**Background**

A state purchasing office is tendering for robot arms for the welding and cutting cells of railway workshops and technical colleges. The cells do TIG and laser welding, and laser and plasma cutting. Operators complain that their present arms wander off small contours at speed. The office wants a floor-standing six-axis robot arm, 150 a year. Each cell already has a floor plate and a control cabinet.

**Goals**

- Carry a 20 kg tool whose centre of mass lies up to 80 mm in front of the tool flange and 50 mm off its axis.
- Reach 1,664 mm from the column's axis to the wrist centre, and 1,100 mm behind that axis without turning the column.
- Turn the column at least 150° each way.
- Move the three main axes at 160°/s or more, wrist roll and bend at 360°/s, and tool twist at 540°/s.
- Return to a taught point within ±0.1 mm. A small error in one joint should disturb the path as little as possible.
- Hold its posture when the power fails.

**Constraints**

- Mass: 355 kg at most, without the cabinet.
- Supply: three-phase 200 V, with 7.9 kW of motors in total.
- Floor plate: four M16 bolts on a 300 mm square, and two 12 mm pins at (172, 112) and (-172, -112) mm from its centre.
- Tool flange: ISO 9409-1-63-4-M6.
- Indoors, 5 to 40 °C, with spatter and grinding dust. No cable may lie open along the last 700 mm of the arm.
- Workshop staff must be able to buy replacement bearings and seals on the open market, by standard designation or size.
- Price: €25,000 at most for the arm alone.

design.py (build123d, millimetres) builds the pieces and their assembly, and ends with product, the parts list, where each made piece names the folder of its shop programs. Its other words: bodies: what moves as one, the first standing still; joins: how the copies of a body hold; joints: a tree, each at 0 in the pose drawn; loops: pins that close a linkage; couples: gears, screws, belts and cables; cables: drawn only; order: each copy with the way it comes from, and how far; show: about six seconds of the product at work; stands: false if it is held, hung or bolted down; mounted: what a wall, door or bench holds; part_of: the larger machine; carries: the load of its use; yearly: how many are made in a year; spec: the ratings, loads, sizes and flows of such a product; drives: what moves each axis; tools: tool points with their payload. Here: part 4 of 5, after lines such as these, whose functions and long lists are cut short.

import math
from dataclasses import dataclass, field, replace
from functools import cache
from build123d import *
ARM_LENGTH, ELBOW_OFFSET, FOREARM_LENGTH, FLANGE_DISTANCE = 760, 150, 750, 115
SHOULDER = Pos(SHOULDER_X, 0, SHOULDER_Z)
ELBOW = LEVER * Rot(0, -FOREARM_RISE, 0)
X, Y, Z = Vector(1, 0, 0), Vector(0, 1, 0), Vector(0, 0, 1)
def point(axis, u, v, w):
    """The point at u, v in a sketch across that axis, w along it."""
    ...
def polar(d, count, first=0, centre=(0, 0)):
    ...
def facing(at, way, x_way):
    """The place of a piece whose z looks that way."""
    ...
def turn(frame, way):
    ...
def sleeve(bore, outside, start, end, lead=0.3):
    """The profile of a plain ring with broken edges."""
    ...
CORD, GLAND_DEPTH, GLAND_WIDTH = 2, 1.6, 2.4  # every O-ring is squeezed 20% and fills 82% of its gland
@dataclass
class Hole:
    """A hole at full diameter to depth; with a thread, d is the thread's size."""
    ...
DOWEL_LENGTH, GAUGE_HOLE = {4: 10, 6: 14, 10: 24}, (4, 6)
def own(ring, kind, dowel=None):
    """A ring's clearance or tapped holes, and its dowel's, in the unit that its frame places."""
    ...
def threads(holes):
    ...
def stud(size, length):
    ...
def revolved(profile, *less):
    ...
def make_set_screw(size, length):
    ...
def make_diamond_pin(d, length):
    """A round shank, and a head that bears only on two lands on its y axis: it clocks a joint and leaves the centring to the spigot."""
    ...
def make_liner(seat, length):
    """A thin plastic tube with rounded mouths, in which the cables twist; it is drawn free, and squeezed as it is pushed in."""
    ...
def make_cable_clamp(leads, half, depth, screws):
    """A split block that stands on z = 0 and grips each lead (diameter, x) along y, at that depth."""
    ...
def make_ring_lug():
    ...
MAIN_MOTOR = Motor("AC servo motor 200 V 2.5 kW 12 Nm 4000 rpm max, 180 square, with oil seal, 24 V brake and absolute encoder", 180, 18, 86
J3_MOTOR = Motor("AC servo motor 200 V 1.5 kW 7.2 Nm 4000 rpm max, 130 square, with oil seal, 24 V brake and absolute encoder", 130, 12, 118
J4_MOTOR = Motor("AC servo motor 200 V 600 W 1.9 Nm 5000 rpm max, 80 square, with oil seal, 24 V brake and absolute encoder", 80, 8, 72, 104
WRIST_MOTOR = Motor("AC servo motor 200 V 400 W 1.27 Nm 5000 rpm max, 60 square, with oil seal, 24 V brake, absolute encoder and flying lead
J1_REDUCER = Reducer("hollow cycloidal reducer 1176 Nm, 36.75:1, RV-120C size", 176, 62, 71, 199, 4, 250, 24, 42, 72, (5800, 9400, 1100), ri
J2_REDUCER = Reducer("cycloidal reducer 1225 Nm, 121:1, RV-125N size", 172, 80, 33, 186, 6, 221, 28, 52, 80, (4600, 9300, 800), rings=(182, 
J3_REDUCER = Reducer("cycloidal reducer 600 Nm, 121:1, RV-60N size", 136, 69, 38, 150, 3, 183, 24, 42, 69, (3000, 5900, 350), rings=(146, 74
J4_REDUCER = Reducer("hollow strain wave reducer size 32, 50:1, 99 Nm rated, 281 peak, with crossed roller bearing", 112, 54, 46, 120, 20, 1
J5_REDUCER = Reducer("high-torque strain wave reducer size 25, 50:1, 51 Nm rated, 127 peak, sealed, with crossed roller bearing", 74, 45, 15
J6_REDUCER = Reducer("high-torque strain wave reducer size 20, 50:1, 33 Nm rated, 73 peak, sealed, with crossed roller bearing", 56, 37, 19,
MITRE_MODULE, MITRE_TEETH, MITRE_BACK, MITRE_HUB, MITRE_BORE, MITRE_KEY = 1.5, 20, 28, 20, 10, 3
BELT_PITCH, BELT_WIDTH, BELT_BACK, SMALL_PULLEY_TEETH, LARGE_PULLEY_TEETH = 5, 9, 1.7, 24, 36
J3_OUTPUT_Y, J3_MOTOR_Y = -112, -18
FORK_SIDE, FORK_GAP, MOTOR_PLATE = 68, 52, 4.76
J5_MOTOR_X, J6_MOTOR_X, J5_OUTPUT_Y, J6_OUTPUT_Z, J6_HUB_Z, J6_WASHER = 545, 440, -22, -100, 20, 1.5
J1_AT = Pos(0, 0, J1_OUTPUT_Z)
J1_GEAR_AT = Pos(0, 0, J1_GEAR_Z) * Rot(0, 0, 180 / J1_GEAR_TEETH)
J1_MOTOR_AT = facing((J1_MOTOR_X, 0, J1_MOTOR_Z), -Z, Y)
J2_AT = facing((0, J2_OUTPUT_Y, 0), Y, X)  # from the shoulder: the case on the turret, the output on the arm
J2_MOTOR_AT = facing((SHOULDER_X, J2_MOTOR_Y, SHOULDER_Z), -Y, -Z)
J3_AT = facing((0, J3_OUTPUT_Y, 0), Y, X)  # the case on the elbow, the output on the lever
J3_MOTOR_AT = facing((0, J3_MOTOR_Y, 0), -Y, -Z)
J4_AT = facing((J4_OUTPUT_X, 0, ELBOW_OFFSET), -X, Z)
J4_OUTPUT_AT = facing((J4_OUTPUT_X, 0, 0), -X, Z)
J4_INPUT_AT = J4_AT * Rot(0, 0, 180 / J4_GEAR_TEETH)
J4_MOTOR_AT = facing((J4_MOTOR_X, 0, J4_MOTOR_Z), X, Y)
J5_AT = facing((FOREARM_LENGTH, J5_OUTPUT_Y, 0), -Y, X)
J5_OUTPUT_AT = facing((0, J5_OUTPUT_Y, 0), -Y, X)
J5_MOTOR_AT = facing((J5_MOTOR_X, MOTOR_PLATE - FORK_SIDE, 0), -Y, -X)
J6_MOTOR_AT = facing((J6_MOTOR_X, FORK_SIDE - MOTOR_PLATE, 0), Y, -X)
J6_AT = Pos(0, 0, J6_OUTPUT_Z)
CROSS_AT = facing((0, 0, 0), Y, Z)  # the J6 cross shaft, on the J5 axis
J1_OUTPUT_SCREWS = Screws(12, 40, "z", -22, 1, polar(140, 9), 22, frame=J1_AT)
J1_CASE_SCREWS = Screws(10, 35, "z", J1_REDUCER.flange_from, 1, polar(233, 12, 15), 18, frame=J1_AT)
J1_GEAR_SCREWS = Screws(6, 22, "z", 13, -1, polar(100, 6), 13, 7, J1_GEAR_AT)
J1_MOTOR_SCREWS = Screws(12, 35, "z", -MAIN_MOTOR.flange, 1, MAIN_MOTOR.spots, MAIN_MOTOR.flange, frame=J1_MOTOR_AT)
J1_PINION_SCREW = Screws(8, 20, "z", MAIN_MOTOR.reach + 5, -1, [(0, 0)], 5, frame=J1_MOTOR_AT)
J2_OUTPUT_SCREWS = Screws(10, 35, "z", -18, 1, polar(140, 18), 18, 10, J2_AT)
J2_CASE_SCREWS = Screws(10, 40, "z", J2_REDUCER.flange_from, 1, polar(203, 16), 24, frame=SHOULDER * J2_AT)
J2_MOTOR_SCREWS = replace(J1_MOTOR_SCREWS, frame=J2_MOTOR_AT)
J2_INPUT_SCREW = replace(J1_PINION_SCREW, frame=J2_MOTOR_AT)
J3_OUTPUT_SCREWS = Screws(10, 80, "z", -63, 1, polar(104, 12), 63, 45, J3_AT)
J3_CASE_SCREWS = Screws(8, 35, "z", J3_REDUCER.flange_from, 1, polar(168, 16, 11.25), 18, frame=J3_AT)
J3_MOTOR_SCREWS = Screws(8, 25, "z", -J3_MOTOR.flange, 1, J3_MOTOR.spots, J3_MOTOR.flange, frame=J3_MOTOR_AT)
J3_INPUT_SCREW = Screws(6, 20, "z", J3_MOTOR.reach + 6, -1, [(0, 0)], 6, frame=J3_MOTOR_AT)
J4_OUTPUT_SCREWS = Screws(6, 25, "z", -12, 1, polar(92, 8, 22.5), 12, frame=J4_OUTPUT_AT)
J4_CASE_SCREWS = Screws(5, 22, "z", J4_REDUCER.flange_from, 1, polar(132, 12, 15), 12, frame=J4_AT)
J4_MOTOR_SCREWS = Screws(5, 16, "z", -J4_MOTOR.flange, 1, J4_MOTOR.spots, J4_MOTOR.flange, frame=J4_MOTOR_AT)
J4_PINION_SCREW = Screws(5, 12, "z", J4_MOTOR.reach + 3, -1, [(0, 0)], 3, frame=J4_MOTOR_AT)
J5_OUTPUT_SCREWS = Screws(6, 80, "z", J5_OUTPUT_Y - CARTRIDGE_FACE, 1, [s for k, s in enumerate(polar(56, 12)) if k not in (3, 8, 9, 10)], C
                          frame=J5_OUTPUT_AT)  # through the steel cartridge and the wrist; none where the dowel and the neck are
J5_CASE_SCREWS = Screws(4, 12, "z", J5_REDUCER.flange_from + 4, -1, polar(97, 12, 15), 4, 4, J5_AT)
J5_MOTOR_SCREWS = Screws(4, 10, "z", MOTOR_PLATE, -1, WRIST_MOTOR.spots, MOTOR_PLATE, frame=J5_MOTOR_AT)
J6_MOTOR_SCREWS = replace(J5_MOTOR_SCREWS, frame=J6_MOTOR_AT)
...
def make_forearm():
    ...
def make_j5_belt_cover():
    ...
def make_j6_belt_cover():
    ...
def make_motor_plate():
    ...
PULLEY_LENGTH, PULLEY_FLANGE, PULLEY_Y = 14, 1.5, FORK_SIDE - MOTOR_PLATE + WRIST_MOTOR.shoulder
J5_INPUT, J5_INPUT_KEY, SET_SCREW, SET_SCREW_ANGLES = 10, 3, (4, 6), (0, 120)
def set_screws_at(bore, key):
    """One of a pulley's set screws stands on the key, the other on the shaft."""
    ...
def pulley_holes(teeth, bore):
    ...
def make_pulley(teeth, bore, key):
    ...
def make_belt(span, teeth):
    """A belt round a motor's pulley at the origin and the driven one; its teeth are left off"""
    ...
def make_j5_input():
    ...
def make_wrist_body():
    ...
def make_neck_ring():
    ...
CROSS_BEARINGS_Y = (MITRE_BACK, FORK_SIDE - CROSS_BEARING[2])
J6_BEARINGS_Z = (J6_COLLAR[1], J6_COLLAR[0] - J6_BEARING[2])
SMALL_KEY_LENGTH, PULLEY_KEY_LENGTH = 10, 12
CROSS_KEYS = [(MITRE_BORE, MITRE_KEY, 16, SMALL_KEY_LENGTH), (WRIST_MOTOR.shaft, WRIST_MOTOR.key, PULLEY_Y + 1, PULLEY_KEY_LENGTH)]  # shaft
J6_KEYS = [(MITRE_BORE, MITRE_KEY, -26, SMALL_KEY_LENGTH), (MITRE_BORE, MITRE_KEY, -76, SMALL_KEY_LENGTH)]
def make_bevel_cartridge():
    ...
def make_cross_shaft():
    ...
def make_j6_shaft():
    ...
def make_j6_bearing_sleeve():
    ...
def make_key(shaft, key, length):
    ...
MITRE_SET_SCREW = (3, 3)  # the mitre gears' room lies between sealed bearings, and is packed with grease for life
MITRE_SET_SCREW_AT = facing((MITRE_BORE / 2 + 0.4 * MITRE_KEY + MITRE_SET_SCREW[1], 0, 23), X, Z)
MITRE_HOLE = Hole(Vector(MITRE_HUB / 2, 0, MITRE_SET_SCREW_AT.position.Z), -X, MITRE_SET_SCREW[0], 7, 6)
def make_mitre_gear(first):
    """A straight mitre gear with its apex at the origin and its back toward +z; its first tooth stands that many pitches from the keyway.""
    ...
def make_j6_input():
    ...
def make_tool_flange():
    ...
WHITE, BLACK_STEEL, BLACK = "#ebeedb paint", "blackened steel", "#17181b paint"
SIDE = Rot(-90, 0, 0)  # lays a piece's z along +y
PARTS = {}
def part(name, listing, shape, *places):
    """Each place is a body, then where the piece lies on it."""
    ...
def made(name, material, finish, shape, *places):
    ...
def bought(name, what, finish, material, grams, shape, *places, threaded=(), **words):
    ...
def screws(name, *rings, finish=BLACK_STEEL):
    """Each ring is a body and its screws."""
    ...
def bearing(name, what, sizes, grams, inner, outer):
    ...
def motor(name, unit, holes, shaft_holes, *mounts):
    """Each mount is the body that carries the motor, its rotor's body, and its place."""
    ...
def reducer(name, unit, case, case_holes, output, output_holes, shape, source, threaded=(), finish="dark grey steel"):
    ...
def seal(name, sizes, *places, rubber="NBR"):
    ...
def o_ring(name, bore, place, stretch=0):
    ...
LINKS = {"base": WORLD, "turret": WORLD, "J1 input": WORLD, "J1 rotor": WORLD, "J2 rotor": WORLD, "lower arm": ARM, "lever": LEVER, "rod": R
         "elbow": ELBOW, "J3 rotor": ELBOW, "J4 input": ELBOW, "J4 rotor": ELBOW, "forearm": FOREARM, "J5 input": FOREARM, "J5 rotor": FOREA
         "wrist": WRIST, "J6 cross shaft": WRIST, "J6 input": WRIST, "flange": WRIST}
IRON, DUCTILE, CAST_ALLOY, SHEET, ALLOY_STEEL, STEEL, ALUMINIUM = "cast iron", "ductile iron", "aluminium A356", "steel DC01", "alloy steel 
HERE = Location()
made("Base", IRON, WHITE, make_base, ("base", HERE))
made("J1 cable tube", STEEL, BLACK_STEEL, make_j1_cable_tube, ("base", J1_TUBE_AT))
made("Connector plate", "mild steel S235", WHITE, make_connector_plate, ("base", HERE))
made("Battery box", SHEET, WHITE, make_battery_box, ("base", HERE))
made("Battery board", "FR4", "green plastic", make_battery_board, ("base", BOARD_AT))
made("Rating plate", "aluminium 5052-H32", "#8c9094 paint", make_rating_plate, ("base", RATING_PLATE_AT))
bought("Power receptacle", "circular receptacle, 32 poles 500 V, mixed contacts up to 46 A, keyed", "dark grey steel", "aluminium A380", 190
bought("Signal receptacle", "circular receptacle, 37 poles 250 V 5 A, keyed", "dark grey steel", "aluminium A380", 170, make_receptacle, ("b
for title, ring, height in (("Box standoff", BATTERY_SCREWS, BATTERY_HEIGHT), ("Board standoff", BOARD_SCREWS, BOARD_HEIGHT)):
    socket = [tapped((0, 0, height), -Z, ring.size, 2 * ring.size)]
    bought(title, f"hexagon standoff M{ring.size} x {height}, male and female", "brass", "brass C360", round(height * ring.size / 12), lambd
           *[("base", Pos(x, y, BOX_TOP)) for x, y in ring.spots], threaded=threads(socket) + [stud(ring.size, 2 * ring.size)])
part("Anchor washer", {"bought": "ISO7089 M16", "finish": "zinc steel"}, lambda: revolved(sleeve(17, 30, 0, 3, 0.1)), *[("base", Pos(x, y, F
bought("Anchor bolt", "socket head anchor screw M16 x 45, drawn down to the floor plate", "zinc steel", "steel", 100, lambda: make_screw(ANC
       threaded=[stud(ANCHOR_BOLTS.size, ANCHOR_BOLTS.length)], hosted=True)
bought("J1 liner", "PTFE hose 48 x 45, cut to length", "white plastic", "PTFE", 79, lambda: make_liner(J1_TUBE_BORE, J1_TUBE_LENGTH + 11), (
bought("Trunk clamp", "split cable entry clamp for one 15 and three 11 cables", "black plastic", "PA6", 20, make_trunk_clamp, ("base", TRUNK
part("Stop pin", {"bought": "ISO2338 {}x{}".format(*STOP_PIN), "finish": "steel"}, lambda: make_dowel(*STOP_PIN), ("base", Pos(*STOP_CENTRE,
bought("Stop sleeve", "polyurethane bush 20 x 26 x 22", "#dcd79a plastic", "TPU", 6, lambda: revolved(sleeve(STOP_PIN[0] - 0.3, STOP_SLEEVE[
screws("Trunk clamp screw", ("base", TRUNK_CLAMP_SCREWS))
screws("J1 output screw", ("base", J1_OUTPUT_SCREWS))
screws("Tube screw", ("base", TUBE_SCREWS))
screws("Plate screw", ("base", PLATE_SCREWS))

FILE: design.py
screws("Receptacle screw", ("base", RECEPTACLE_SCREWS))
screws("Battery box screw", ("base", BATTERY_SCREWS))
screws("Board screw", ("base", BOARD_SCREWS))
screws("Earth screw", ("base", EARTH_SCREW), finish="zinc steel")

made("Turret", DUCTILE, WHITE, make_turret, ("turret", HERE))
made("Turret side cover", SHEET, WHITE, make_turret_side_cover, ("turret", HERE))
made("Turret top cover", SHEET, WHITE, make_turret_top_cover, ("turret", HERE))
made("Plug lid", SHEET, WHITE, make_plug_lid, ("turret", HERE))
made("Turret conduit bracket", SHEET, "zinc steel", make_turret_conduit_bracket, ("turret", TURRET_CLAMP_AT))
made("J1 gear", ALLOY_STEEL, "steel", make_j1_gear, ("J1 input", J1_GEAR_AT))
made("J1 pinion", ALLOY_STEEL, "steel", make_j1_pinion, ("J1 rotor", J1_MOTOR_AT))
reducer("J1", J1_REDUCER, ("turret", J1_AT), own(J1_CASE_SCREWS, "clear", J1_CASE_DOWEL), ("base", J1_AT), own(J1_OUTPUT_SCREWS, "tapped", J1_OUTPUT_DOWEL), make_j1_input, ("J1 input", J1_GEAR_AT), threads(own(J1_GEAR_SCREWS, "tapped")))
reducer("J2", J2_REDUCER, ("turret", SHOULDER * J2_AT), own(J2_CASE_SCREWS, "clear", J2_CASE_DOWEL), ("lower arm", J2_AT), own(J2_OUTPUT_SCREWS, "tapped", J2_OUTPUT_DOWEL), lambda: make_input_gear(MAIN_MOTOR, J2_SEAL[0], 62, 31, 145, J2_INPUT_SCREW), ("J2 rotor", J2_MOTOR_AT))
motor("Main motor", MAIN_MOTOR, own(J1_MOTOR_SCREWS, "clear"), own(J1_PINION_SCREW, "tapped"), ("turret", "J1 rotor", J1_MOTOR_AT), ("turret", "J2 rotor", J2_MOTOR_AT))
bearing("Gear bearing", "ball bearing 6814 70 x 90 x 10, sealed", GEAR_BEARING, 140, [("J1 input", Pos(0, 0, GEAR_BEARING_Z))], [("turret", Pos(0, 0, GEAR_BEARING_Z))])
seal("J1 seal", J1_SEAL, ("turret", facing((0, 0, J1_SEAL_Z + J1_SEAL[2]), -Z, X)))
seal("J2 seal", J2_SEAL, ("turret", SHOULDER * facing((0, J2_SEAL_Y + J2_SEAL[2], 0), -Y, X)), rubber="FKM")
bought("J1 end washer", "shaft end washer 8.4 x 34 x 3", BLACK_STEEL, "steel", 20, lambda: revolved(sleeve(8.4, 34, 0, 3)), ("J1 rotor", J1_MOTOR_AT * Pos(0, 0, J1_PINION_FACE[1])))
for title, at in (("J1 motor plug", J1_PLUG_AT), ("J2 motor plug", J2_PLUG_AT)):
    bought(title, "circular angle plug, 7 poles 500 V 46 A, with bayonet coupling ring", BLACK, "aluminium A380", 220, make_motor_plug, ("turret", at))
bought("Loop clamp", "split cable clamp for one 15 and three 11 cables, with two M5 inserts", "black plastic", "PA6", 22, lambda: make_cable_clamp(TRUNKS, 39, LOOP_CLAMP_DEPTH, LOOP_CLAMP_SCREWS), ("turret", LOOP_CLAMP_AT),
       threaded=threads(own(LOOP_CLAMP_SCREWS, "tapped")))
bought("Cable grommet", "rubber grommet for a 32 hole", "black rubber", "rubber CR", 10, lambda: make_grommet(32, 24, 8, 4), ("turret", J2_GROMMET_AT))
bought("Connector block", "modular connector frame with keyed power (500 V 46 A) and signal plugs", "#d8d2bd plastic", "PA6-GF30 V0", 160, lambda: make_connector_block(BLOCK_SIZE, TURRET_BLOCK_SCREWS),
       ("turret", TURRET_BLOCK_AT), ("lower arm", ARM_BLOCK_AT), ("elbow", ELBOW_BLOCK_AT))
bought("Post buffer", "polyurethane buffer 36 x 27, stud M8", "#dcd79a plastic", "TPU", 45, lambda: make_buffer(27), ("turret", Pos(*POST, POST_TOP)), threaded=[stud(*BUFFER_STUD)])
bought("Grease nipple", "grease nipple M8, DIN 71412", "brass", "brass C360", 5, make_grease_nipple, ("turret", TURRET_NIPPLE.places[0]), ("forearm", RING_NIPPLE.places[0]), threaded=[stud(NIPPLE_THREAD, NIPPLE_THREAD)])
bought("Hose fitting", "straight push-in fitting M8 for 6 mm grease hose", "chrome", "brass C360", 7, make_hose_fitting, *[("turret", at) for at in HOSE_ENDS_AT], *[("base", at) for at in DRAIN_ENDS_AT],
       threaded=[stud(NIPPLE_THREAD, NIPPLE_THREAD)])
bought("Outlet plug", "hexagon socket plug M8 x 8 with sealant coating", BLACK_STEEL, "steel", 2, lambda: make_set_screw(*PLUG), *[(body, at * Pos(0, 0, -1)) for body, at, _ in GREASE_OUTLETS.values()], threaded=[stud(*PLUG)])
screws("J1 case screw", ("turret", J1_CASE_SCREWS))
screws("J1 gear screw", ("J1 input", J1_GEAR_SCREWS))
screws("Motor shaft screw", ("J1 rotor", J1_PINION_SCREW), ("J2 rotor", J2_INPUT_SCREW))
screws("J1 motor screw", ("turret", J1_MOTOR_SCREWS))
screws("J2 case screw", ("turret", J2_CASE_SCREWS))
screws("J2 motor screw", ("turret", J2_MOTOR_SCREWS))
screws("Side cover screw", ("turret", SIDE_COVER_SCREWS))
screws("Top cover screw", ("turret", TOP_COVER_SCREWS), ("turret", TOP_FRONT_SCREWS))
screws("Bracket screw", ("turret", TURRET_CLAMP_SCREWS), ("lower arm", ARM_CLAMP_SCREWS))
screws("Block screw", ("turret", TURRET_BLOCK_SCREWS), ("lower arm", ARM_BLOCK_SCREWS), ("elbow", ELBOW_BLOCK_SCREWS), ("forearm", WRIST_BLOCK_SCREWS))
screws("Plug lid screw", ("turret", PLUG_LID_SCREWS))
screws("Loop clamp screw", ("turret", LOOP_CLAMP_SCREWS))

HEAD_BEARING_AT = Pos(0, HEAD_BEARING_Y, 0) * SIDE
made("Lower arm", DUCTILE, WHITE, make_lower_arm, ("lower arm", HERE))
made("Arm cover", SHEET, WHITE, make_arm_cover, ("lower arm", HERE))
made("Head cover", SHEET, WHITE, make_head_cover, ("lower arm", HERE))
made("Arm conduit bracket", SHEET, "zinc steel", make_arm_conduit_bracket, *[("lower arm", at) for at in ARM_CLAMPS_AT])
made("Bearing retainer", STEEL, WHITE, make_bearing_retainer, ("lower arm", RETAINER_AT))
bearing("Head bearing", "crossed roller bearing 120 x 180 x 25, sealed", HEAD_BEARING, 2600, [("lever", HEAD_BEARING_AT)], [("lower arm", Pos(0, 0, ARM_LENGTH) * HEAD_BEARING_AT)])
bought("Arm buffer", "polyurethane buffer 36 x 18, stud M8", "#dcd79a plastic", "TPU", 32, lambda: make_buffer(LOW_BUFFER), *[("lower arm", at) for at in ARM_BUFFERS_AT], threaded=[stud(*BUFFER_STUD)])
bought("Chain anchor", "fixed end bracket of an 18 x 26 cable chain, with strain relief", "black plastic", "PA6-GF30", 9, make_chain_anchor, ("lower arm", CHAIN_ANCHOR_AT))
screws("Chain anchor screw", ("lower arm", CHAIN_ANCHOR_SCREWS))
screws("J2 output screw", ("lower arm", J2_OUTPUT_SCREWS))
screws("J2 grease plug", ("lower arm", J2_GREASE_PLUG))
screws("Retainer screw", ("lower arm", RETAINER_SCREWS))
screws("Arm cover screw", ("lower arm", ARM_COVER_SCREWS), ("lower arm", ARM_TAB_SCREWS))
screws("Head cover screw", ("lower arm", HEAD_COVER_SCREWS))

PIN_SEATS = [("turret", BRACKET_PIN, BRACKET_Y), ("lever", LEVER_PIN, LEVER_Y)]
ROD_BEARINGS_Y = (ROD_Y - ROD_EYE_WIDTH / 2, ROD_Y + ROD_SHOULDER)
made("Lever", DUCTILE, WHITE, make_lever, ("lever", HERE))
made("Lever shaft", STEEL, "steel", make_lever_shaft, ("lever", J3_AT))
made("Shaft spacer", STEEL, "steel", make_shaft_spacer, ("lever", J3_AT))
made("Link rod", DUCTILE, WHITE, make_link_rod, ("rod", Pos(0, ROD_Y, 0)))
for title, (body, centre, sides) in zip(("Lower pin", "Upper pin"), PIN_SEATS):
    made(title, ALLOY_STEEL, BLACK_STEEL, lambda sides=sides: make_rod_pin(sides), (body, Pos(point("y", *centre, sides[0] + PIN_SEAT)) * SIDE * Rot(0, 0, -45 if body == "turret" else -10)))
made("Pin cap", STEEL, BLACK_STEEL, make_pin_cap, *[(body, Pos(point("y", *centre, sides[1] - PIN_SEAT)) * SIDE) for body, centre, sides in PIN_SEATS])
made("Pin spacer", STEEL, BLACK_STEEL, make_pin_spacer, *[(body, Pos(point("y", *centre, ROD_Y)) * SIDE) for body, centre, _ in PIN_SEATS])
made("Pin bush", STEEL, BLACK_STEEL, make_pin_bush, *[(body, Pos(point("y", *centre, ROD_Y + FORK_SLOT / 2)) * SIDE) for body, centre, _ in PIN_SEATS])
# Each rod bearing is greased for life behind a sheet sealing ring, which is drawn as part of it
bearing("Rod bearing", "taper roller bearing 32006 30 x 55 x 17, sealed", ROD_BEARING, 170, [(body, Pos(point("y", *centre, y)) * SIDE) for body, centre, _ in PIN_SEATS for y in ROD_BEARINGS_Y],
        [("rod", Pos(0, y, z) * SIDE) for z in (0, ARM_LENGTH) for y in ROD_BEARINGS_Y])
screws("Pin screw", ("turret", LOWER_PIN_SCREW), ("lever", UPPER_PIN_SCREW))
screws("Lever screw", ("lever", LEVER_SCREWS))
screws("J3 output screw", ("lever", J3_OUTPUT_SCREWS))
screws("J3 grease plug", ("lever", J3_GREASE_PLUG))

PANEL_STUD = {"male": True, "d": PANEL_THREAD, "pitch": 1, "from": [0, 0, 0], "to": [0, 0, -PANEL - 12]}
made("Elbow housing", CAST_ALLOY, WHITE, make_elbow_housing, ("elbow", HERE))
made("Elbow hood", SHEET, WHITE, make_elbow_hood, ("elbow", HERE))
made("Elbow lid", SHEET, WHITE, make_elbow_lid, ("elbow", HERE))
made("J4 gear", ALLOY_STEEL, "steel", make_j4_gear, ("J4 input", J4_INPUT_AT))
made("J4 pinion", ALLOY_STEEL, "steel", make_j4_pinion, ("J4 rotor", J4_MOTOR_AT))
reducer("J3", J3_REDUCER, ("elbow", J3_AT), own(J3_CASE_SCREWS, "clear", J3_CASE_DOWEL), ("lever", J3_AT), own(J3_OUTPUT_SCREWS, "tapped", J3_OUTPUT_DOWEL) + [Hole(Vector(), Z, SHAFT_PILOT, 7, flat=True)],
        lambda: make_input_gear(J3_MOTOR, J3_SEAL[0], 46, 22, 82, J3_INPUT_SCREW), ("J3 rotor", J3_MOTOR_AT))
reducer("J4", J4_REDUCER, ("elbow", J4_AT), own(J4_CASE_SCREWS, "clear", J4_CASE_DOWEL), ("forearm", J4_OUTPUT_AT), own(J4_OUTPUT_SCREWS, "tapped", J4_OUTPUT_DOWEL), make_j4_input, ("J4 input", J4_INPUT_AT))
motor("J3 motor", J3_MOTOR, own(J3_MOTOR_SCREWS, "clear"), own(J3_INPUT_SCREW, "tapped"), ("elbow", "J3 rotor", J3_MOTOR_AT))
motor("J4 motor", J4_MOTOR, own(J4_MOTOR_SCREWS, "clear"), own(J4_PINION_SCREW, "tapped"), ("elbow", "J4 rotor", J4_MOTOR_AT))
seal("J3 seal", J3_SEAL, ("elbow", facing((0, J3_SEAL_Y + J3_SEAL[2], 0), -Y, X)), rubber="FKM")
seal("J4 seal", J4_SEAL, ("elbow", facing((J4_SEAL_X, *J4_CENTRE), X, Z)))
bought("J4 end washer", "shaft end washer 5.3 x 22 x 2", BLACK_STEEL, "steel", 6, lambda: revolved(sleeve(5.3, 22, 0, 2)), ("J4 rotor", J4_MOTOR_AT * Pos(0, 0, J4_PINION_FACE[1])))
bought("Stop button", "emergency stop button 22 mm, two normally closed contacts 24 V 2 A", "#c8202c plastic", "PC V0", 45, make_stop_button, ("elbow", BUTTON_AT), threaded=[PANEL_STUD])

bought("Tool socket", "panel socket 22 mm, 8 poles 24 V 2 A", "chrome", "brass C360", 35, make_tool_socket, ("elbow", TOOL_SOCKET_AT), threaded=[PANEL_STUD])
bought("Lock ring", "knurled panel lock ring M22 x 1", "chrome", "brass C360", 10, lambda: revolved(sleeve(PANEL_THREAD, 29, -LOCK_RING, 0)), *[("elbow", at * Pos(0, 0, -PANEL)) for at in (BUTTON_AT, TOOL_SOCKET_AT)],
       threaded=[{**PANEL_STUD, "male": False, "to": [0, 0, -LOCK_RING]}])
bought("J4 circlip", "circlip 45 x 1.75, DIN 471", BLACK_STEEL, "spring steel", 7, make_circlip, ("J4 input", J4_INPUT_AT * Pos(0, 0, J4_GEAR_FACE[1])), flexible=True)
bought("Chain end", "moving end bracket of an 18 x 26 cable chain, with strain relief and two M4 inserts", "black plastic", "PA6-GF30", 15, make_chain_end, ("elbow", HARNESS_AT), threaded=threads(own(CHAIN_END_SCREWS, "tapped")))
bought("Lead clamp", "split cable clamp for a 21 bundle, rubber lined, with two M4 inserts", "black plastic", "PA6", 12, lambda: make_cable_clamp([(WRIST_LEADS, 0)], 20, LEAD_CLAMP_DEPTH, LEAD_CLAMP_SCREWS), ("elbow", LEAD_CLAMP_AT),
       threaded=threads(own(LEAD_CLAMP_SCREWS, "tapped")))
screws("Chain end screw", ("elbow", CHAIN_END_SCREWS))
screws("Lead clamp screw", ("elbow", LEAD_CLAMP_SCREWS))
screws("J3 case screw", ("elbow", J3_CASE_SCREWS))
screws("J3 input screw", ("J3 rotor", J3_INPUT_SCREW))
screws("J3 motor screw", ("elbow", J3_MOTOR_SCREWS))
screws("J4 case screw", ("elbow", J4_CASE_SCREWS))
screws("J4 motor screw", ("elbow", J4_MOTOR_SCREWS))
screws("J4 pinion screw", ("J4 rotor", J4_PINION_SCREW))
screws("Hood screw", ("elbow", HOOD_SCREWS))
screws("Lid screw", ("elbow", LID_SCREWS))

PULLEY_SEAT, BELT_SEAT = Pos(0, 0, WRIST_MOTOR.shoulder), Pos(0, 0, WRIST_MOTOR.shoulder + (PULLEY_LENGTH - BELT_WIDTH) / 2)
J5_SPAN, J6_SPAN = FOREARM_LENGTH - J5_MOTOR_X, FOREARM_LENGTH - J6_MOTOR_X
FORK_BEARING_AT = Pos(0, FORK_SIDE - FORK_BEARING[2], 0) * SIDE
made("Forearm ring", ALUMINIUM, WHITE, make_forearm_ring, ("forearm", RING_AT))
made("J4 cable tube", STEEL, BLACK_STEEL, make_j4_cable_tube, ("forearm", RING_AT))
made("Forearm", CAST_ALLOY, WHITE, make_forearm, ("forearm", HERE))
made("J5 belt cover", CAST_ALLOY, WHITE, make_j5_belt_cover, ("forearm", HERE))
made("J6 belt cover", CAST_ALLOY, WHITE, make_j6_belt_cover, ("forearm", HERE))
made("Motor plate", "mild steel S235", "zinc steel", make_motor_plate, ("forearm", J5_MOTOR_AT), ("forearm", J6_MOTOR_AT))
PULLEYS = {"Small pulley": (SMALL_PULLEY_TEETH, WRIST_MOTOR.shaft, WRIST_MOTOR.key), "Large pulley": (LARGE_PULLEY_TEETH, J5_INPUT, J5_INPUT_KEY)}
PULLEY_PLACES = {"Small pulley": [("J5 rotor", J5_MOTOR_AT * PULLEY_SEAT), ("J6 rotor", J6_MOTOR_AT * PULLEY_SEAT), ("J6 cross shaft", CROSS_AT * Pos(0, 0, PULLEY_Y))],
                 "Large pulley": [("J5 input", J5_AT * Pos(0, 0, PULLEY_Y + J5_OUTPUT_Y))]}
for title, grams in (("Small pulley", 35), ("Large pulley", 88)):
    teeth, bore, _ = PULLEYS[title]
    bought(title, f"toothed pulley HTD {teeth}-5M-9, hard anodised, two flanges, {bore} H7 bore with keyway", "aluminium", ALUMINIUM, grams, lambda sizes=PULLEYS[title]: make_pulley(*sizes), *PULLEY_PLACES[title],
           threaded=threads(pulley_holes(teeth, bore)))
part("Pulley set screw", {"bought": "ISO4026 M{}x{}".format(*SET_SCREW), "finish": BLACK_STEEL}, lambda: make_set_screw(*SET_SCREW),
     *[(body, at * seat) for title, (_, bore, key) in PULLEYS.items() for body, at in PULLEY_PLACES[title] for seat in set_screws_at(bore, key)])
bought("J4 liner", "PTFE hose 27 x 24, cut to length", "white plastic", "PTFE", 35, lambda: make_liner(J4_TUBE_BORE, 133), ("forearm", RING_AT * Pos(0, 0, 135)), flexible=True)
bought("Wrist connector block", "modular connector frame with strain relief, two keyed power (500 V 10 A) and two signal plugs", "#d8d2bd plastic", "PA6-GF30 V0", 50,
       lambda: make_connector_block(WRIST_BLOCK_SIZE, WRIST_BLOCK_SCREWS), ("forearm", WRIST_BLOCK_AT))
bought("J5 belt", "toothed belt HTD 560-5M-9", "black rubber", "rubber CR", 20, lambda: make_belt(J5_SPAN, LARGE_PULLEY_TEETH), ("forearm", J5_MOTOR_AT * BELT_SEAT))
bought("J6 belt", "toothed belt HTD 740-5M-9", "black rubber", "rubber CR", 27, lambda: make_belt(J6_SPAN, SMALL_PULLEY_TEETH), ("forearm", J6_MOTOR_AT * BELT_SEAT))
motor("Wrist motor", WRIST_MOTOR, own(J5_MOTOR_SCREWS, "tapped"), [], ("forearm", "J5 rotor", J5_MOTOR_AT), ("forearm", "J6 rotor", J6_MOTOR_AT))
reducer("J5", J5_REDUCER, ("forearm", J5_AT), own(J5_CASE_SCREWS, "clear", J5_CASE_DOWEL), ("wrist", J5_OUTPUT_AT), own(J5_OUTPUT_SCREWS, "tapped", J5_OUTPUT_DOWEL), make_j5_input, ("J5 input", J5_AT))
bearing("Fork bearing", "ball bearing 6008 40 x 68 x 15, sealed", FORK_BEARING, 190, [("wrist", FORK_BEARING_AT)], [("forearm", Pos(FOREARM_LENGTH, 0, 0) * FORK_BEARING_AT)])
screws("J4 output screw", ("forearm", J4_OUTPUT_SCREWS))
screws("Root screw", ("forearm", ROOT_SCREWS))
screws("Ring screw", ("forearm", RING_SCREW))
screws("J5 case screw", ("forearm", J5_CASE_SCREWS))
screws("Wrist motor screw", ("forearm", J5_MOTOR_SCREWS), ("forearm", J6_MOTOR_SCREWS))
screws("Motor plate screw", ("forearm", J5_PLATE_SCREWS), ("forearm", J6_PLATE_SCREWS))
screws("Belt cover screw", ("forearm", NEAR_COVER_SCREWS), ("forearm", FAR_COVER_SCREWS))

made("Wrist body", CAST_ALLOY, WHITE, make_wrist_body, ("wrist", HERE))
made("Bevel cartridge", STEEL, BLACK_STEEL, make_bevel_cartridge, ("wrist", CROSS_AT))
made("Cross shaft", ALLOY_STEEL, "steel", make_cross_shaft, ("J6 cross shaft", CROSS_AT))
made("J6 shaft", ALLOY_STEEL, "steel", make_j6_shaft, ("J6 input", HERE))
made("J6 bearing sleeve", ALUMINIUM, "aluminium", make_j6_bearing_sleeve, ("wrist", HERE))
made("Neck ring", ALUMINIUM, WHITE, make_neck_ring, ("wrist", J6_AT))
made("Tool flange", STEEL, BLACK_STEEL, make_tool_flange, ("flange", J6_AT))
reducer("J6", J6_REDUCER, ("wrist", J6_AT), own(J6_CASE_SCREWS, "clear", J6_CASE_DOWEL), ("flange", J6_AT), own(J6_OUTPUT_SCREWS, "tapped", J6_OUTPUT_DOWEL), make_j6_input, ("J6 input", J6_AT), finish=WHITE)
bought("Driving mitre gear", "straight mitre gear, module 1.5, 20 teeth, hardened, 10 bore with keyway", "steel", "steel C45", 45, lambda: make_mitre_gear(0), ("J6 cross shaft", CROSS_AT), threaded=threads([MITRE_HOLE]))
bought("Driven mitre gear", "straight mitre gear, module 1.5, 20 teeth, hardened, 10 bore with keyway between two teeth", "steel", "steel C45", 45, lambda: make_mitre_gear(0.5), ("J6 input", Rot(180, 0, 0)),
       threaded=threads([MITRE_HOLE]))
part("Mitre set screw", {"bought": "ISO4026 M{}x{}".format(*MITRE_SET_SCREW), "finish": BLACK_STEEL}, lambda: make_set_screw(*MITRE_SET_SCREW),
     *[(body, at * MITRE_SET_SCREW_AT) for name in ("Driving mitre gear", "Driven mitre gear") for body, at in PARTS[name][2]])
bearing("Cross bearing", "ball bearing 6002 15 x 32 x 9, sealed", CROSS_BEARING, 30, *[[(body, CROSS_AT * Pos(0, 0, y)) for y in CROSS_BEARINGS_Y] for body in ("J6 cross shaft", "wrist")])
bearing("J6 bearing", "ball bearing 6003 17 x 35 x 10, sealed", J6_BEARING, 39, *[[(body, Pos(0, 0, z)) for z in J6_BEARINGS_Z] for body in ("J6 input", "wrist")])
bought("Small key", "parallel key 3 x 3 x 10, DIN 6885", "steel", "steel C45", 0.6, lambda: make_key(MITRE_BORE, MITRE_KEY, SMALL_KEY_LENGTH),
       ("J6 cross shaft", CROSS_AT * Pos(0, 0, CROSS_KEYS[0][2])), *[("J6 input", Pos(0, 0, key[2])) for key in J6_KEYS])
bought("Pulley key", "parallel key 5 x 5 x 12, DIN 6885", "steel", "steel C45", 2, lambda: make_key(WRIST_MOTOR.shaft, WRIST_MOTOR.key, PULLEY_KEY_LENGTH), ("J6 cross shaft", CROSS_AT * Pos(0, 0, CROSS_KEYS[1][2])))
screws("J5 output screw", ("wrist", J5_OUTPUT_SCREWS))
bought("J6 end washer", "shaft end washer 3.2 x 14 x 1.5", BLACK_STEEL, "steel", 2, lambda: revolved(sleeve(3.2, 14, 0, J6_WASHER, 0.2)), ("J6 input", J6_AT * Pos(0, 0, J6_INPUT_SCREW.level)))
screws("J6 input screw", ("J6 input", J6_INPUT_SCREW))
screws("J6 case screw", ("wrist", J6_CASE_SCREWS))
screws("J6 output screw", ("flange", J6_OUTPUT_SCREWS))

DOWELS = {"Large dowel": [("base", "Base", J1_OUTPUT_DOWEL), ("turret", "Turret", J1_CASE_DOWEL), ("turret", "Turret", J2_CASE_DOWEL), ("lower arm", "Lower arm", J2_OUTPUT_DOWEL)],
          "Dowel": [("lever", "Lever", LEVER_DOWEL), ("lever", "Lever shaft", J3_OUTPUT_DOWEL), ("elbow", "Elbow housing", J3_CASE_DOWEL), ("forearm", "Forearm ring", J4_OUTPUT_DOWEL),
                    ("forearm", "Forearm ring", ROOT_DOWEL), ("wrist", "Wrist body", J5_OUTPUT_DOWEL)],
          "Small dowel": [("elbow", "Elbow housing", J4_CASE_DOWEL), ("forearm", "Forearm", J5_CASE_DOWEL), ("wrist", "Wrist body", J6_CASE_DOWEL), ("flange", "Tool flange", J6_OUTPUT_DOWEL)]}  # body, piece, dowel
for (title, pins), grams in zip(DOWELS.items(), (11, 2.3, 0.7)):
    size = pins[0][2].d, DOWEL_LENGTH[pins[0][2].d]
    bought(title, "diamond dowel pin {} x {}, hardened and ground, shank p6".format(*size), "steel", "steel", grams, lambda size=size: make_diamond_pin(*size), *[(body, pin.place) for body, _, pin in pins])

IN_GLAND = Pos(0, 0, GLAND_DEPTH / 2)
for title, unit in (("J1", J1_REDUCER), ("J2", J2_REDUCER), ("J3", J3_REDUCER), ("J4", J4_REDUCER)):
    (case, case_at), (output, output_at) = (PARTS[f"{title} reducer {piece}"][2][0] for piece in ("case", "output"))
    o_ring(f"{title} case O-ring", unit.rings[0], (case, case_at * Pos(0, 0, unit.groove_z)), stretch=unit.body - GLAND_DEPTH - CORD - unit.rings[0])
    o_ring(f"{title} output O-ring", unit.rings[1], (output, output_at * IN_GLAND))
o_ring("Tube O-ring", TUBE_RING, ("base", J1_TUBE_AT * IN_GLAND))
o_ring("Lever O-ring", LEVER_RING, ("lever", J3_AT * Pos(0, 0, SHAFT_FRONT) * IN_GLAND))
o_ring("J1 motor O-ring", J1_MOTOR_RING, ("turret", J1_MOTOR_AT * Pos(0, 0, MAIN_MOTOR.spigot_height) * IN_GLAND))
o_ring("J4 motor O-ring", J4_MOTOR_RING, ("elbow", J4_MOTOR_AT * Pos(0, 0, J4_MOTOR.spigot_height) * IN_GLAND))

BRACKETS = [("turret", TURRET_CLAMP_AT, TURRET_CLAMP_SPAN, TURRET_CLAMP_SEATS), *[("lower arm", at, ARM_CLAMP_SPAN, ARM_CLAMP_SEATS) for at in ARM_CLAMPS_AT]]
part("Clinch nut", {"bought": "CLINCH M5", "finish": "zinc steel"}, make_clinch_nut, *[(body, at * Pos(u, v, COVER_SHEET)) for body, at, span, _ in BRACKETS for u, v in polar(span, 2)])

bought("Conduit bush", "slit rubber bush for 28 corrugated conduit in a 32 hole; its rib grips the corrugation", "black rubber", "rubber CR", 3, lambda: make_grommet(BUSH, CONDUIT + 0.2, COVER_SHEET, 1.5),
       *[(body, at * facing((u, CONDUIT_LEG + COVER_SHEET, depth), Y, X)) for body, at, _, seats in BRACKETS for u, depth in seats])
bought("Cable sleeve", "push-in rubber cable sleeve for a 28 hole", "black rubber", "rubber CR", 2, make_cable_sleeve, ("base", Pos(*BATTERY_WAY, BOX_TOP)), ("elbow", J3_CABLE_WAY))
bought("Harness grip", "slit rubber cable grip for a 25 hole, for four flat cables 3.5 x 18", "black rubber", "rubber CR", 7, make_harness_grip, ("elbow", HARNESS_AT))
bought("Toothed washer", "serrated lock washer 5.3, DIN 6798 A", "zinc steel", "spring steel", 0.3, lambda: revolved(sleeve(5.3, 10, 0, TOOTHED_WASHER, 0.1)), *EARTH_POINTS.items())
bought("Earth lug", "crimped ring terminal M5, 2.5 mm2", "zinc steel", "copper", 1.5, make_ring_lug, *[(body, at * Pos(0, 0, TOOTHED_WASHER)) for body, at in EARTH_POINTS.items()])
screws("Bonding screw", *BONDING_SCREWS.items(), finish="zinc steel")


def placed(name):
    _, shape, places = PARTS[name]
    piece = shape()
    return [LINKS[body] * at * piece for body, at in places]


def copies(name, *numbers):
    return [f"{name}-{k}" for k in numbers or range(1, len(PARTS[name][2]) + 1)]


# ---------------------------------------------------------------- harness; only the two conduits show
def cable(d, *runs, finish="black rubber"):
    """Each run is a body and points on it; a point with six numbers gives its direction too."""
    stops = [(body, (LINKS[body] * Pos(*p[:3])).position, p[3:] and turn(LINKS[body], Vector(p[3:]))) for body, *points in runs for p in points]
    chords = [(b[1] - a[1]).normalized() for a, b in zip(stops, stops[1:])]
    return {"d": d, "finish": finish, "through": [[body, at, (way or before + after).normalized()] for (body, at, way), before, after in zip(stops, chords[:1] + chords, chords + chords[-1:])]}


def spot(place, at, way):
    return (*(place * Pos(Vector(at))).position, *turn(place, Vector(way)))


def earth(*runs):
    body = runs[-1][0]
    return cable(3.5, *runs, (body, spot(EARTH_POINTS[body], (LUG_LENGTH, 0, TOOTHED_WASHER + LUG_WIRE), -X)), finish="#6aa02c plastic")


def up_j1(k, pin, low, in_tube, *down):
    """A trunk from its receptacle through the base's clamp, up the J1 tube, over the loop's clamp and down to the turret's connector block. It twists 170 degrees in the 0.65 m between the clamps."""
    (d, place), (u, v) = TRUNKS[k], in_tube
    (x, y, top), r = (LOOP_CLAMP_AT * Pos(place, 0, LOOP_CLAMP_DEPTH)).position, 3 * d
    clamp = [spot(TRUNK_CLAMP_AT, (-place, 0, w), -Z) for w in (TRUNK_CLAMP_THICKNESS, 0)]
    loop = [(x, y + 50, top - 45, *Z), (x, y + 5, top, *-Y), (x, y - 5, top, *-Y), (x, y - 50, top - 45, *-Z)]
    start, end = Vector(PLATE_X + 22, *pin), Vector(clamp[0][:3])
    chord = (end - start).normalized()
    return cable(d, ("base", (*start, *X), (*(start + end) / 2, *chord * 2 * chord.X - X), *clamp, (-110, place, low + 3), (u - r, v, low, *X), (u, v, low + r, *Z), (u, v, 200, *Z)),
                 ("turret", (x, v, 295), *loop, *down))


def conduit_way(k):
    """From the turret's bracket in a free loop past the J2 axis to both brackets of the lower arm, where the two lie side by side."""
    (u, depth), high = TURRET_CLAMP_SEATS[k], (ARM_CLAMPS_AT[0] * Pos(ARM_CLAMP_SEATS[k][0], 0, ARM_CLAMP_SEATS[k][1])).position
    low, middle = SIDE_BOX_Y + depth, [[(22, -204, 62), (46, -193, 150)], [(42, -176, 52), (80, -187, 148)]][k]
    return [("turret", spot(TURRET_CLAMP_AT, (u, CONDUIT_LEG - 8, depth), Y), spot(TURRET_CLAMP_AT, (u, 30, depth), Y), (140, low + 4, 410), (184 + 6 * k, low + 12, 495)),
            ("lower arm", *middle, (high.X, high.Y, 205, *Z), (high.X, high.Y, 445, *Z))]


def in_conduit(k, *start):
    (_, *low), (_, *high) = conduit_way(k)
    return [("turret", *start, *low), ("lower arm", *high, (*high[-1][:2], ARM_BLOCK_AT.position.Z - BLOCK_SIZE[0] / 2, *Z))]


def chain_way(out):
    """The chain's line, or one that far outside it: from its anchor down a loop that pays out J3's swing, and round the head's boss to the elbow."""
    r, (x, z) = LOOP_RADIUS + out, CHAIN_PASSAGE[0]
    loop = [spot(CHAIN_ANCHOR_AT, (-out, -16, CHANNEL_FLOOR - CHAIN_Y), -Y), (LOOP_X - r, CHAIN_Y, LOOP_Z, *-Z), (LOOP_X, CHAIN_Y, LOOP_Z - r, *X), (LOOP_X + r, CHAIN_Y, LOOP_Z, *Z), (x + out, CHAIN_Y, z - 20, *Z)]
    wound = [spot(Pos(0, CHAIN_Y, ARM_LENGTH) * Rot(0, -angle, 0), (HARNESS_RADIUS + out, 0, 0), Z) for angle in (-7, 20, 50)]
    return [("lower arm", *loop, *wound), ("elbow", spot(HARNESS_AT, (out, -11, ELBOW_NEAR - CHAIN_Y), Y))]


def round_j3(out):
    """A flat cable from the arm's connector block through the chain and the grip in the elbow's flange to the elbow's block. It is folded at either end, where it lies still."""
    (_, *arm), (_, end) = chain_way(out)
    x, anchor = LOOP_X - LOOP_RADIUS - out, CHAIN_ANCHOR_AT.position.Z
    start = [(40 - out, -182, ARM_BLOCK_AT.position.Z + BLOCK_SIZE[0] / 2, *Z), (30 - out, -178, anchor, *Z), (x + 6, -151, anchor + 26, *Y), (x, CHAIN_Y, anchor, *-Z)]
    grip = [spot(HARNESS_AT, (out, 0, w), -Z) for w in (16, -26)]
    return cable(FLAT_CABLE[0], ("lower arm", *start, *arm), ("elbow", end, *grip, (62, -8, 104 + out), (120, 66, 117 + out), (136, 108 - out, 117 + out), (164 + out, 108, 160), (164 + out, 104, 208, *Z)))


def through_j4(y, z, *start):
    """From the elbow's connector block through its clamp, round a loop and through the J4 tube. It twists 180 degrees in the 0.55 m from there to the wrist's block."""
    clamp, side, high = LEAD_CLAMP_AT.position.X, BAY_SIDE - LEAD_CLAMP_DEPTH - y, ELBOW_OFFSET + z
    r = (side - y) / 2
    return [("elbow", *start, (clamp + 8, side, high, *-X), (10, side, high, *-X), (10 - r, y + r, high, *-Y), (10, y, high, *X), (135, y, high, *X)), ("forearm", (270, y, z, *X))]


def to_wrist_block(d, y, z, *start):
    return cable(d, *through_j4(y, z, *start), ("forearm", spot(WRIST_BLOCK_AT, (-WRIST_BLOCK_SIZE[0] / 2, 1.4 * z, 20 - 1.4 * y), X)))


def conduit_tie():
    """A cable tie round both conduits, half way along their loop."""
    a, b = (Vector(conduit_way(k)[0][-1]) for k in (0, 1))
    along, out = (b - a).normalized() * (CONDUIT / 2 + 1), Z.cross(b - a).normalized() * (CONDUIT / 2 + 1)
    return cable(2, ("turret", *[(*at, *way) for at, way in ((a + out, along), (b + out, along), (b + along, -out), (b - out, -along), (a - out, -along), (a - along, out), (a + out, along))]), finish="white plastic")


J3_POWER_Y, J3_SIGNAL_Y = (J3_MOTOR_Y - at.Z for at in (J3_MOTOR.power_socket, J3_MOTOR.signal_socket))
# Each lead ends in a keyed plug whose shell clamps its sheath; those plugs are drawn as part of their blocks and sockets
# The leads through J1 and J4 are torsion cable for 360 degrees a metre; the flat cables roll on 11 thicknesses or more.
CABLES = [
    up_j1(0, (65, 60), 8, (0, 14), (-8, -79, 330), (-25, -118, 298), (-72, -126, 292, *-X)),  # J1 power trunk: 4 x 2.5 mm2 and a brake pair
    up_j1(1, (57, 70), 21.5, (-4, 0), (3, -77, 330), (-18, -114, 283), (-72, -126, 278, *-X)),  # J2 power trunk: the same
    up_j1(2, (46, 79), 8, (12, 0), (15, -76, 322), (-12, -108, 272), (-72, -126, 262, *-X)),  # J3 to J6 power trunk: 4 x 1.5, 9 x 0.75 and 8 x 0.3 mm2
    up_j1(3, (RECEPTACLE_Y[1], RECEPTACLE_Z), 8, (0, -14), (30, -76, 310), (-2, -110, 256), (-72, -126, 246, *-X)),  # signal trunk
    *[cable(5, ("base", (PLATE_X + 22, -64, 76 + u, *X), (BATTERY_X + u + 3, -76, 88 + u), (BATTERY_X + u, BATTERY_WAY[1], 125, *Z), (BATTERY_X + u, BATTERY_WAY[1], 152, *Z), (BATTERY_X + (u + x) / 2, -80, 167),
                (BATTERY_X + x, y, 150, *-Z), (BATTERY_X + x, y, 142, *-Z))) for u, (x, y) in zip((-5, 5), BOARD_PLUGS)],  # battery board: supply and sense, backup lines
    cable(10, ("turret", (-72, -141, 244, *X), (0, -139, 243), (48, -90, 240), (52, 30, 240), (2, 112, 243), (-40, 160, 243), spot(J1_PLUG_AT, (0, 44, J2_PLUG_DROP), -Y))),  # J1 motor and brake
    cable(7, ("turret", (-72, -142, 294, *X), (0, -139, 293), (49, -91, 291), (54, -45, 291, *Y), (53, 50, 290), (0, 99, 292), (-45, 114, 290), (-92, 156, 287), (-118, 141, 287), spot(J1_MOTOR_AT, MAIN_MOTOR.signal_socket, -X))),  # J1 encoder
    cable(10, ("turret", (-72, -142, 266, *X), (2, -143, 268), (38, -88, 274), (44, 13, 307), (30, 100, 328, *Y), (30, 130, 328, *Y), (62, 168, 334), spot(J2_PLUG_AT, (0, 44, J2_PLUG_DROP), -Y))),  # J2 motor and brake
    cable(7, ("turret", (-72, -142, 308, *X), (0, -140, 308), (47, -88, 308), (47, 10, 326), (19, 100, 328, *Y), (19, 135, 328, *Y), (70, 188, 340), (150, 196, 372), spot(J2_MOTOR_AT, MAIN_MOTOR.signal_socket, -X))),  # J2 encoder
    *[cable(CONDUIT, *conduit_way(k)) for k in (0, 1)],  # corrugated conduits, with the next two inside
    cable(15, *in_conduit(0, (-90, -148, 255, *-Y), (-84, -179, 252), (-45, -223, 239), (21, -227, 238))),  # J3 to J6 power
    cable(10, *in_conduit(1, (-90, -148, 285, *-Y), (-54, -191, 267), (22, -188, 241))),  # J3 to J6 signals
    conduit_tie(),
    cable(CHAIN[0], *chain_way(0), finish="black plastic"),  # the cable chain, with the next four inside; its links are left off
    *[round_j3(out) for out in FLAT_PLACES],  # J3 power; J4 to J6 power; brakes and earth; encoders, tool socket and stop circuit
    cable(9, ("elbow", (126, 108, 208, *-Z), (113, 104, 141), (96, 66, 117), (56, 49, 117), (-15, 53, 110), (-46, 53, 80), (-77, 54, 26), (-79, 57, -36), (-50, 62, -69), (-13, J3_POWER_Y, -72, *X))),  # J3 motor and brake
    cable(6, ("elbow", (124, 122, 208, *-Z), (106, 108, 145), (93, 67, 127), (58, 63, 120), (-15, 63, 112), (-46, 63, 80), (-75, 69, 25), (-75, 87, -35), (-50, 106, -73), (-8, J3_SIGNAL_Y, -71, *X))),  # J3 encoder
    cable(7, ("elbow", (114, 116, 208, *-Z), (108, 92, 180), (99, 66, 186), (95.6, 44, 217, *Z))),  # J4 motor and brake
    cable(5, ("elbow", (114, 128, 208, *-Z), (106, 94, 174), (89, 59, 179), (66, 44, 220, *Z))),  # J4 encoder
    to_wrist_block(7, -5, 5, (136, 116, 208, *-Z), (130, 107, 174), (114, 80, 158)),  # J5 power
    to_wrist_block(5, 5, -5, (154, 126, 208, *-Z), (141, 120, 160), (124, 76, 145)),  # J5 encoder
    to_wrist_block(7, 5, 5, (146, 116, 208, *-Z), (134, 113, 171), (122, 71, 151)),  # J6 power
    to_wrist_block(5, -5, -5, (142, 128, 208, *-Z), (130, 120, 158), (112, 82, 145)),  # J6 encoder
    cable(7, ("forearm", (362, 12, 7, *-Y), (373, -22, 26), (410, -26, 41), (478, -20, 42, *X), (513, -19.8, 6, *-Z))),  # J5 motor and brake
    cable(5, ("forearm", (362, 12, -7, *-Y), (372, -14, -28), (408, -18, -43), (480, 5, -40, *X), (512, 4.8, -4, *Z))),  # J5 encoder
    cable(7, ("forearm", (377, 12, 7, *-Y), (374, -14, 26), (385, -8, 50), (400, 14, 47), (406, 19.8, 6, *-Z))),  # J6 motor and brake

    cable(5, ("forearm", (377, 12, -7, *-Y), (372, -29, -26), (399, -24, -38), (406, -4.8, -4, *Z))),  # J6 encoder
    cable(4, ("elbow", (157, 118, 208, *-Z), spot(BUTTON_AT, (0, 0, -PANEL - 28), Z))),  # stop button
    cable(5, ("elbow", (162, 130, 208, *-Z), (160, 134, 150), spot(TOOL_SOCKET_AT, (0, 0, -PANEL - 12), Z))),  # tool socket
    cable(6, ("turret", spot(HOSE_ENDS_AT[0], (0, 0, 16), Z), (-26, -178, 280), (-8, -156, 232), (8, -114, 230), (18, -82, 222), spot(HOSE_ENDS_AT[1], (0, 0, 16), -Z)), finish="#d8d2bd plastic"),  # J1 grease hose
    cable(6, ("base", spot(DRAIN_ENDS_AT[0], (0, 0, 16), Z), (-28, 50, 5, *-X), (-140, 39, 16), (-190, 38, 24), (-222, 40, 28), (-246, 60, 44), spot(DRAIN_ENDS_AT[1], (0, 0, 16), -Z)), finish="#d8d2bd plastic"),  # J1 outlet hose
    earth(("base", (PLATE_X + 22, 63, 82, *X), (-262, 36, 92), (-215, -22, 66))),  # earth leads, from the power trunks' earth cores
    earth(("turret", (-108, -130, 268, *-X), (-132, -123, 277))),
    earth(("lower arm", (70, -176, 513, *Z))),
    earth(("elbow", (155, 102, 208, *-Z))),
    earth(*through_j4(0, 0, (150, 108, 208, *-Z), (135, 113, 162), (118, 77, 150)), ("forearm", (302, -4, 6), (295, 30, 45))),
]

# ---------------------------------------------------------------- order of assembly
def put(body, way, travel, *names):
    """Copies that come in along one way, given in that body's frame."""
    return {"put": [copy for name in names for copy in ([name] if isinstance(name, str) else name)], "from": turn(LINKS[body], Vector(way)), "travel": travel}


def fit(name, *numbers):
    """Screws and studs, each along its own axis."""
    body, at = PARTS[name][2][numbers[0] - 1 if numbers else 0]
    return put(body, turn(at, Z), {"J3 output screw": 125, "J5 output screw": 110, "Lever screw": 75}.get(name, 48), copies(name, *numbers))


def fit_from_aside(name, lift):
    """Screws that are brought in from outside their circle, then along their axes."""
    body, seats = PARTS[name][2][0][0], [at for _, at in PARTS[name][2]]
    middle = sum((at.position for at in seats), Vector()) / len(seats)
    return [{"put": [copy], "path": [turn(LINKS[body] * at, Z * lift), turn(LINKS[body], (at.position - middle).normalized() * 200)]} for copy, at in zip(copies(name), seats)]


def first(*names):
    return {"put": list(names)}


def group(name, *steps):
    return {"group": name, "steps": list(steps)}


def rings(name, k=1):
    return [f"{name} inner ring-{k}", f"{name} outer ring-{k}"]


def whole_motor(name, k=1):
    return [f"{name} {piece}-{k}" for piece in ("stator", "rotor", "brake", "encoder")]


def whole_reducer(name):
    return [f"{name} reducer {piece}-1" for piece in ("case", "output", "input")]


def earthed(body):
    return [fit(name, list(EARTH_POINTS).index(body) + 1) for name in ("Toothed washer", "Earth lug", "Bonding screw")]


def bracket(k, name):
    """A conduit bracket with its nuts and bushes."""
    body, at, _, _ = BRACKETS[k - 1]
    return group(f"bracket {k}", first(name), put(body, turn(at, Z), 10, copies("Clinch nut", 2 * k - 1, 2 * k)), put(body, turn(at, Y), 12, copies("Conduit bush", 2 * k - 1, 2 * k)))


def stretched_on(name):
    """An O-ring is rolled over its reducer's spigot into the groove."""
    return fit(f"{name} case O-ring")


def dowel(pin):
    return next(fit(name, k) for name, pins in DOWELS.items() for k, (_, _, other) in enumerate(pins, 1) if other is pin)


def pulley(k, name, way):
    return [put("forearm", way, 20, name), fit("Pulley set screw", 2 * k - 1), fit("Pulley set screw", 2 * k)]


def wrist_drive(name, k, way):
    return [group(name, first(*whole_motor("Wrist motor", k)), put("forearm", way, 30, f"Motor plate-{k}"), fit("Wrist motor screw", *range(4 * k - 3, 4 * k + 1)), *pulley(k, f"Small pulley-{k}", way)),
            put("forearm", way, 130, "@" + name), fit("Motor plate screw", *range(4 * k - 3, 4 * k + 1))]


ORDER = [
    first("Base-1"), fit("Cable sleeve", 1), put("base", -Z, 50, "Tube O-ring-1"),
    group("J1 tube", first("J1 cable tube-1"), put("base", Z, 170, "J1 liner-1")), put("base", -Z, 170, "@J1 tube"), fit("Tube screw"), *earthed("base"),
    dowel(J1_OUTPUT_DOWEL), fit("Stop pin"), fit("Stop sleeve"), fit("Hose fitting", 3), {"put": ["Hose fitting-4"], "path": [-25 * Y, -90 * X]}, fit("Outlet plug", 1),
    {"put": ["Trunk clamp-1"], "path": [-30 * X, 25 * Z, -100 * X]}, fit("Trunk clamp screw"),
    group("turret",
          first("Turret-1"), dowel(J1_CASE_DOWEL), dowel(J2_CASE_DOWEL),
          group("J1 reducer", first(*whole_reducer("J1")), stretched_on("J1"), put("turret", Z, 20, "J1 gear-1"), fit("J1 gear screw"), put("turret", Z, 20, rings("Gear bearing"))),
          put("turret", -Z, 90, "@J1 reducer"), fit("J1 case screw"), put("turret", -Z, 10, "J1 output O-ring-1")),
    put("base", Z, 150, "@turret"), fit("J1 output screw"), put("turret", Z, 300, "J1 seal-1", "J1 motor O-ring-1"),
    {"put": ["Hose fitting-1"], "path": [15 * Y, -50 * Z, -90 * Y]}, fit("Hose fitting", 2), fit("Grease nipple", 1), fit("Outlet plug", 2),
    group("J1 motor", first(*whole_motor("Main motor")), put("turret", -Z, 45, "J1 pinion-1"), put("turret", -Z, 10, "J1 end washer-1"), fit("Motor shaft screw", 1)),
    put("turret", Z, 330, "@J1 motor"), fit("J1 motor screw"), put("turret", Y, 120, "J1 motor plug-1"), put("turret", Y, 20, "Plug lid-1"), fit("Plug lid screw"),
    group("J2 reducer", first(*whole_reducer("J2")), stretched_on("J2")), put("turret", -Y, 170, "@J2 reducer"), fit("J2 case screw"), put("turret", -Y, 10, "J2 output O-ring-1"), put("turret", Y, 40, "J2 seal-1"),
    put("turret", Y, 60, whole_motor("Main motor", 2)), fit("J2 motor screw"), put("turret", -Y, 160, "Motor shaft screw-2"),
    put("turret", -Z, 20, "J2 motor plug-1"), put("turret", Y, 20, "Cable grommet-1"), fit("Post buffer"),
    group("lower arm", first("Lower arm-1"), put("lower arm", -Y, 40, rings("Head bearing")), put("lower arm", -Y, 20, "Bearing retainer-1"), fit("Retainer screw"),
          dowel(J2_OUTPUT_DOWEL), put("lower arm", -Y, 120, "Chain anchor-1"), fit("Chain anchor screw"),
          put("lower arm", -Y, 120, "Connector block-2"), fit("Block screw", 3, 4), *earthed("lower arm"), put("lower arm", -Y, 20, "Head cover-1"), fit("Head cover screw"), *[fit("Arm buffer", k) for k in (1, 2, 3)]),
    put("lower arm", -Y, 60, "@lower arm"), fit("J2 output screw"), fit("J2 grease plug"),
    group("arm cover", first("Arm cover-1"), *[step for k in (2, 3) for step in (bracket(k, f"Arm conduit bracket-{k - 1}"), put("lower arm", Y, 20, f"@bracket {k}"))], fit("Bracket screw", 3, 4, 5, 6)),
    put("lower arm", -Y, 100, "@arm cover"), fit("Arm cover screw"),
    group("lever", first("Lever-1"), dowel(LEVER_DOWEL), put("lever", Y, 20, "Lever O-ring-1"), put("lever", Y, 20, "Lever shaft-1"), fit("Lever screw"), dowel(J3_OUTPUT_DOWEL), fit("J3 grease plug")),
    put("lever", -Y, 70, "@lever"), put("lever", Y, 30, "Shaft spacer-1"),
    group("rod", first("Link rod-1"), put("rod", -Y, 25, rings("Rod bearing", 1), rings("Rod bearing", 3)), put("rod", Y, 25, copies("Pin spacer")), put("rod", Y, 25, rings("Rod bearing", 2), rings("Rod bearing", 4))),
    {"put": copies("Pin bush"), "path": [-(BUSH_LENGTH + 0.5) * Y, -90 * X]}, {"put": ["@rod"], "path": [-PIN_GAP / 2 * Y, Vector(-200, 0, 20)]},
    put("lever", -Y, 110, "Lower pin-1", "Upper pin-1"), put("lever", Y, 15, copies("Pin cap")), fit("Pin screw"),
    group("elbow",
          first("Elbow housing-1"), fit("Cable sleeve", 2), fit("Harness grip"), fit("Outlet plug", 3), fit("Outlet plug", 4), dowel(J3_CASE_DOWEL), dowel(J4_CASE_DOWEL),
          fit("Chain end"), fit("Chain end screw"), {"put": ["Lead clamp-1"], "path": [turn(ELBOW, -20 * Y), turn(ELBOW, Vector(-150, 0, 40))]}, fit("Lead clamp screw"),
          group("J3 reducer", first(*whole_reducer("J3")), stretched_on("J3")), put("elbow", -Y, 90, "@J3 reducer"), fit("J3 case screw"), put("elbow", -Y, 10, "J3 output O-ring-1"),
          put("elbow", Y, 30, "J3 seal-1"), put("elbow", Y, 180, whole_motor("J3 motor")), fit("J3 motor screw"),
          put("elbow", -Y, 90, "J3 input screw-1"),
          put("elbow", X, 95, "J4 seal-1"), put("elbow", -X, 240, "J4 motor O-ring-1"),
          group("J4 reducer", first(*whole_reducer("J4")), stretched_on("J4"), put("elbow", -X, 35, "J4 gear-1"), fit("J4 circlip")), put("elbow", X, 90, "@J4 reducer"), fit("J4 case screw"),
          group("J4 motor", first(*whole_motor("J4 motor")), put("elbow", X, 35, "J4 pinion-1"), put("elbow", X, 10, "J4 end washer-1"), fit("J4 pinion screw")),
          put("elbow", -X, 240, "@J4 motor"), fit("J4 motor screw"),
          put("elbow", Y, 60, "Connector block-3"), fit("Block screw", 5, 6), put("elbow", X, 45, "Stop button-1", "Tool socket-1"),
          {"put": copies("Lock ring"), "path": [turn(ELBOW, -32 * X), turn(ELBOW, 60 * Y)]}, *earthed("elbow")),
    put("elbow", Y, 60, "@elbow"), fit("J3 output screw"),
    put("forearm", X, 10, "J4 output O-ring-1"),
    group("ring", first("Forearm ring-1"), put("forearm", X, 190, "J4 cable tube-1"), put("forearm", X, 190, "J4 liner-1"), dowel(J4_OUTPUT_DOWEL), dowel(ROOT_DOWEL)),
    put("forearm", X, 125, "@ring"), fit("J4 output screw"), fit("Ring screw"), fit("Grease nipple", 2), *earthed("forearm"),
    group("forearm",
          first("Forearm-1"), put("forearm", -Y, 130, "Wrist connector block-1"), fit("Block screw", 7, 8), put("forearm", X, 140, "Wrist body-1"),
          dowel(J5_CASE_DOWEL), dowel(J5_OUTPUT_DOWEL), put("forearm", -Y, 55, whole_reducer("J5")), fit("J5 case screw"),
          group("J6 reducer", first("J6 shaft-1"), put("wrist", X, 10, copies("Small key", 2, 3)), put("wrist", Z, 35, rings("J6 bearing", 1)), put("wrist", -Z, 45, rings("J6 bearing", 2)),
                put("wrist", Z, 20, "Driven mitre gear-1"), fit("Mitre set screw", 2),
                put("wrist", -Z, 50, "J6 bearing sleeve-1"), put("wrist", -Z, 25, whole_reducer("J6")), put("wrist", -Z, 25, "J6 end washer-1"), fit("J6 input screw")),
          dowel(J6_CASE_DOWEL), put("wrist", -Z, 100, "@J6 reducer"), put("wrist", -Z, 35, "Neck ring-1"), fit("J6 case screw"),
          group("tool flange", first("Tool flange-1"), dowel(J6_OUTPUT_DOWEL)), put("wrist", -Z, 20, "@tool flange"), fit("J6 output screw"),
          group("cartridge", first("Bevel cartridge-1"), put("wrist", -Y, 15, rings("Cross bearing", 1)), put("wrist", Y, 60, "Cross shaft-1"), put("wrist", Y, 35, rings("Cross bearing", 2)),
                put("wrist", Z, 30, "Small key-1", "Pulley key-1"), put("wrist", -Y, 20, "Driving mitre gear-1"), fit("Mitre set screw", 1)),
          put("wrist", Y, 70, "@cartridge"), fit("J5 output screw"), put("wrist", Y, 35, rings("Fork bearing"))),
    put("forearm", X, 30, "@forearm"), *fit_from_aside("Root screw", 36),
    *wrist_drive("J5 motor", 1, -Y), *wrist_drive("J6 motor", 2, Y), *pulley(3, "Small pulley-3", Y), *pulley(4, "Large pulley-1", -Y),
    {"put": ["J5 belt-1"], "in_place": "wound"}, {"put": ["J6 belt-1"], "in_place": "wound"},  # each endless belt goes on together with its driven pulley, its motor slid forward, and is then tensioned
    put("forearm", -Y, 30, "J5 belt cover-1"), fit("Belt cover screw", *range(1, 10)), put("forearm", Y, 30, "J6 belt cover-1"), fit("Belt cover screw", *range(10, 19)),
    put("elbow", (-1, 0, 0.3), 60, "Elbow hood-1"), fit("Hood screw"), put("elbow", Y, 20, "Elbow lid-1"), fit("Lid screw"),
    put("turret", -Y, 150, "Connector block-1"), fit("Block screw", 1, 2), *earthed("turret"),
    group("side cover", first("Turret side cover-1"), bracket(1, "Turret conduit bracket-1"), put("turret", Y, 20, "@bracket 1"), fit("Bracket screw", 1, 2)),
    put("turret", -Y, 100, "@side cover"), fit("Side cover screw"),
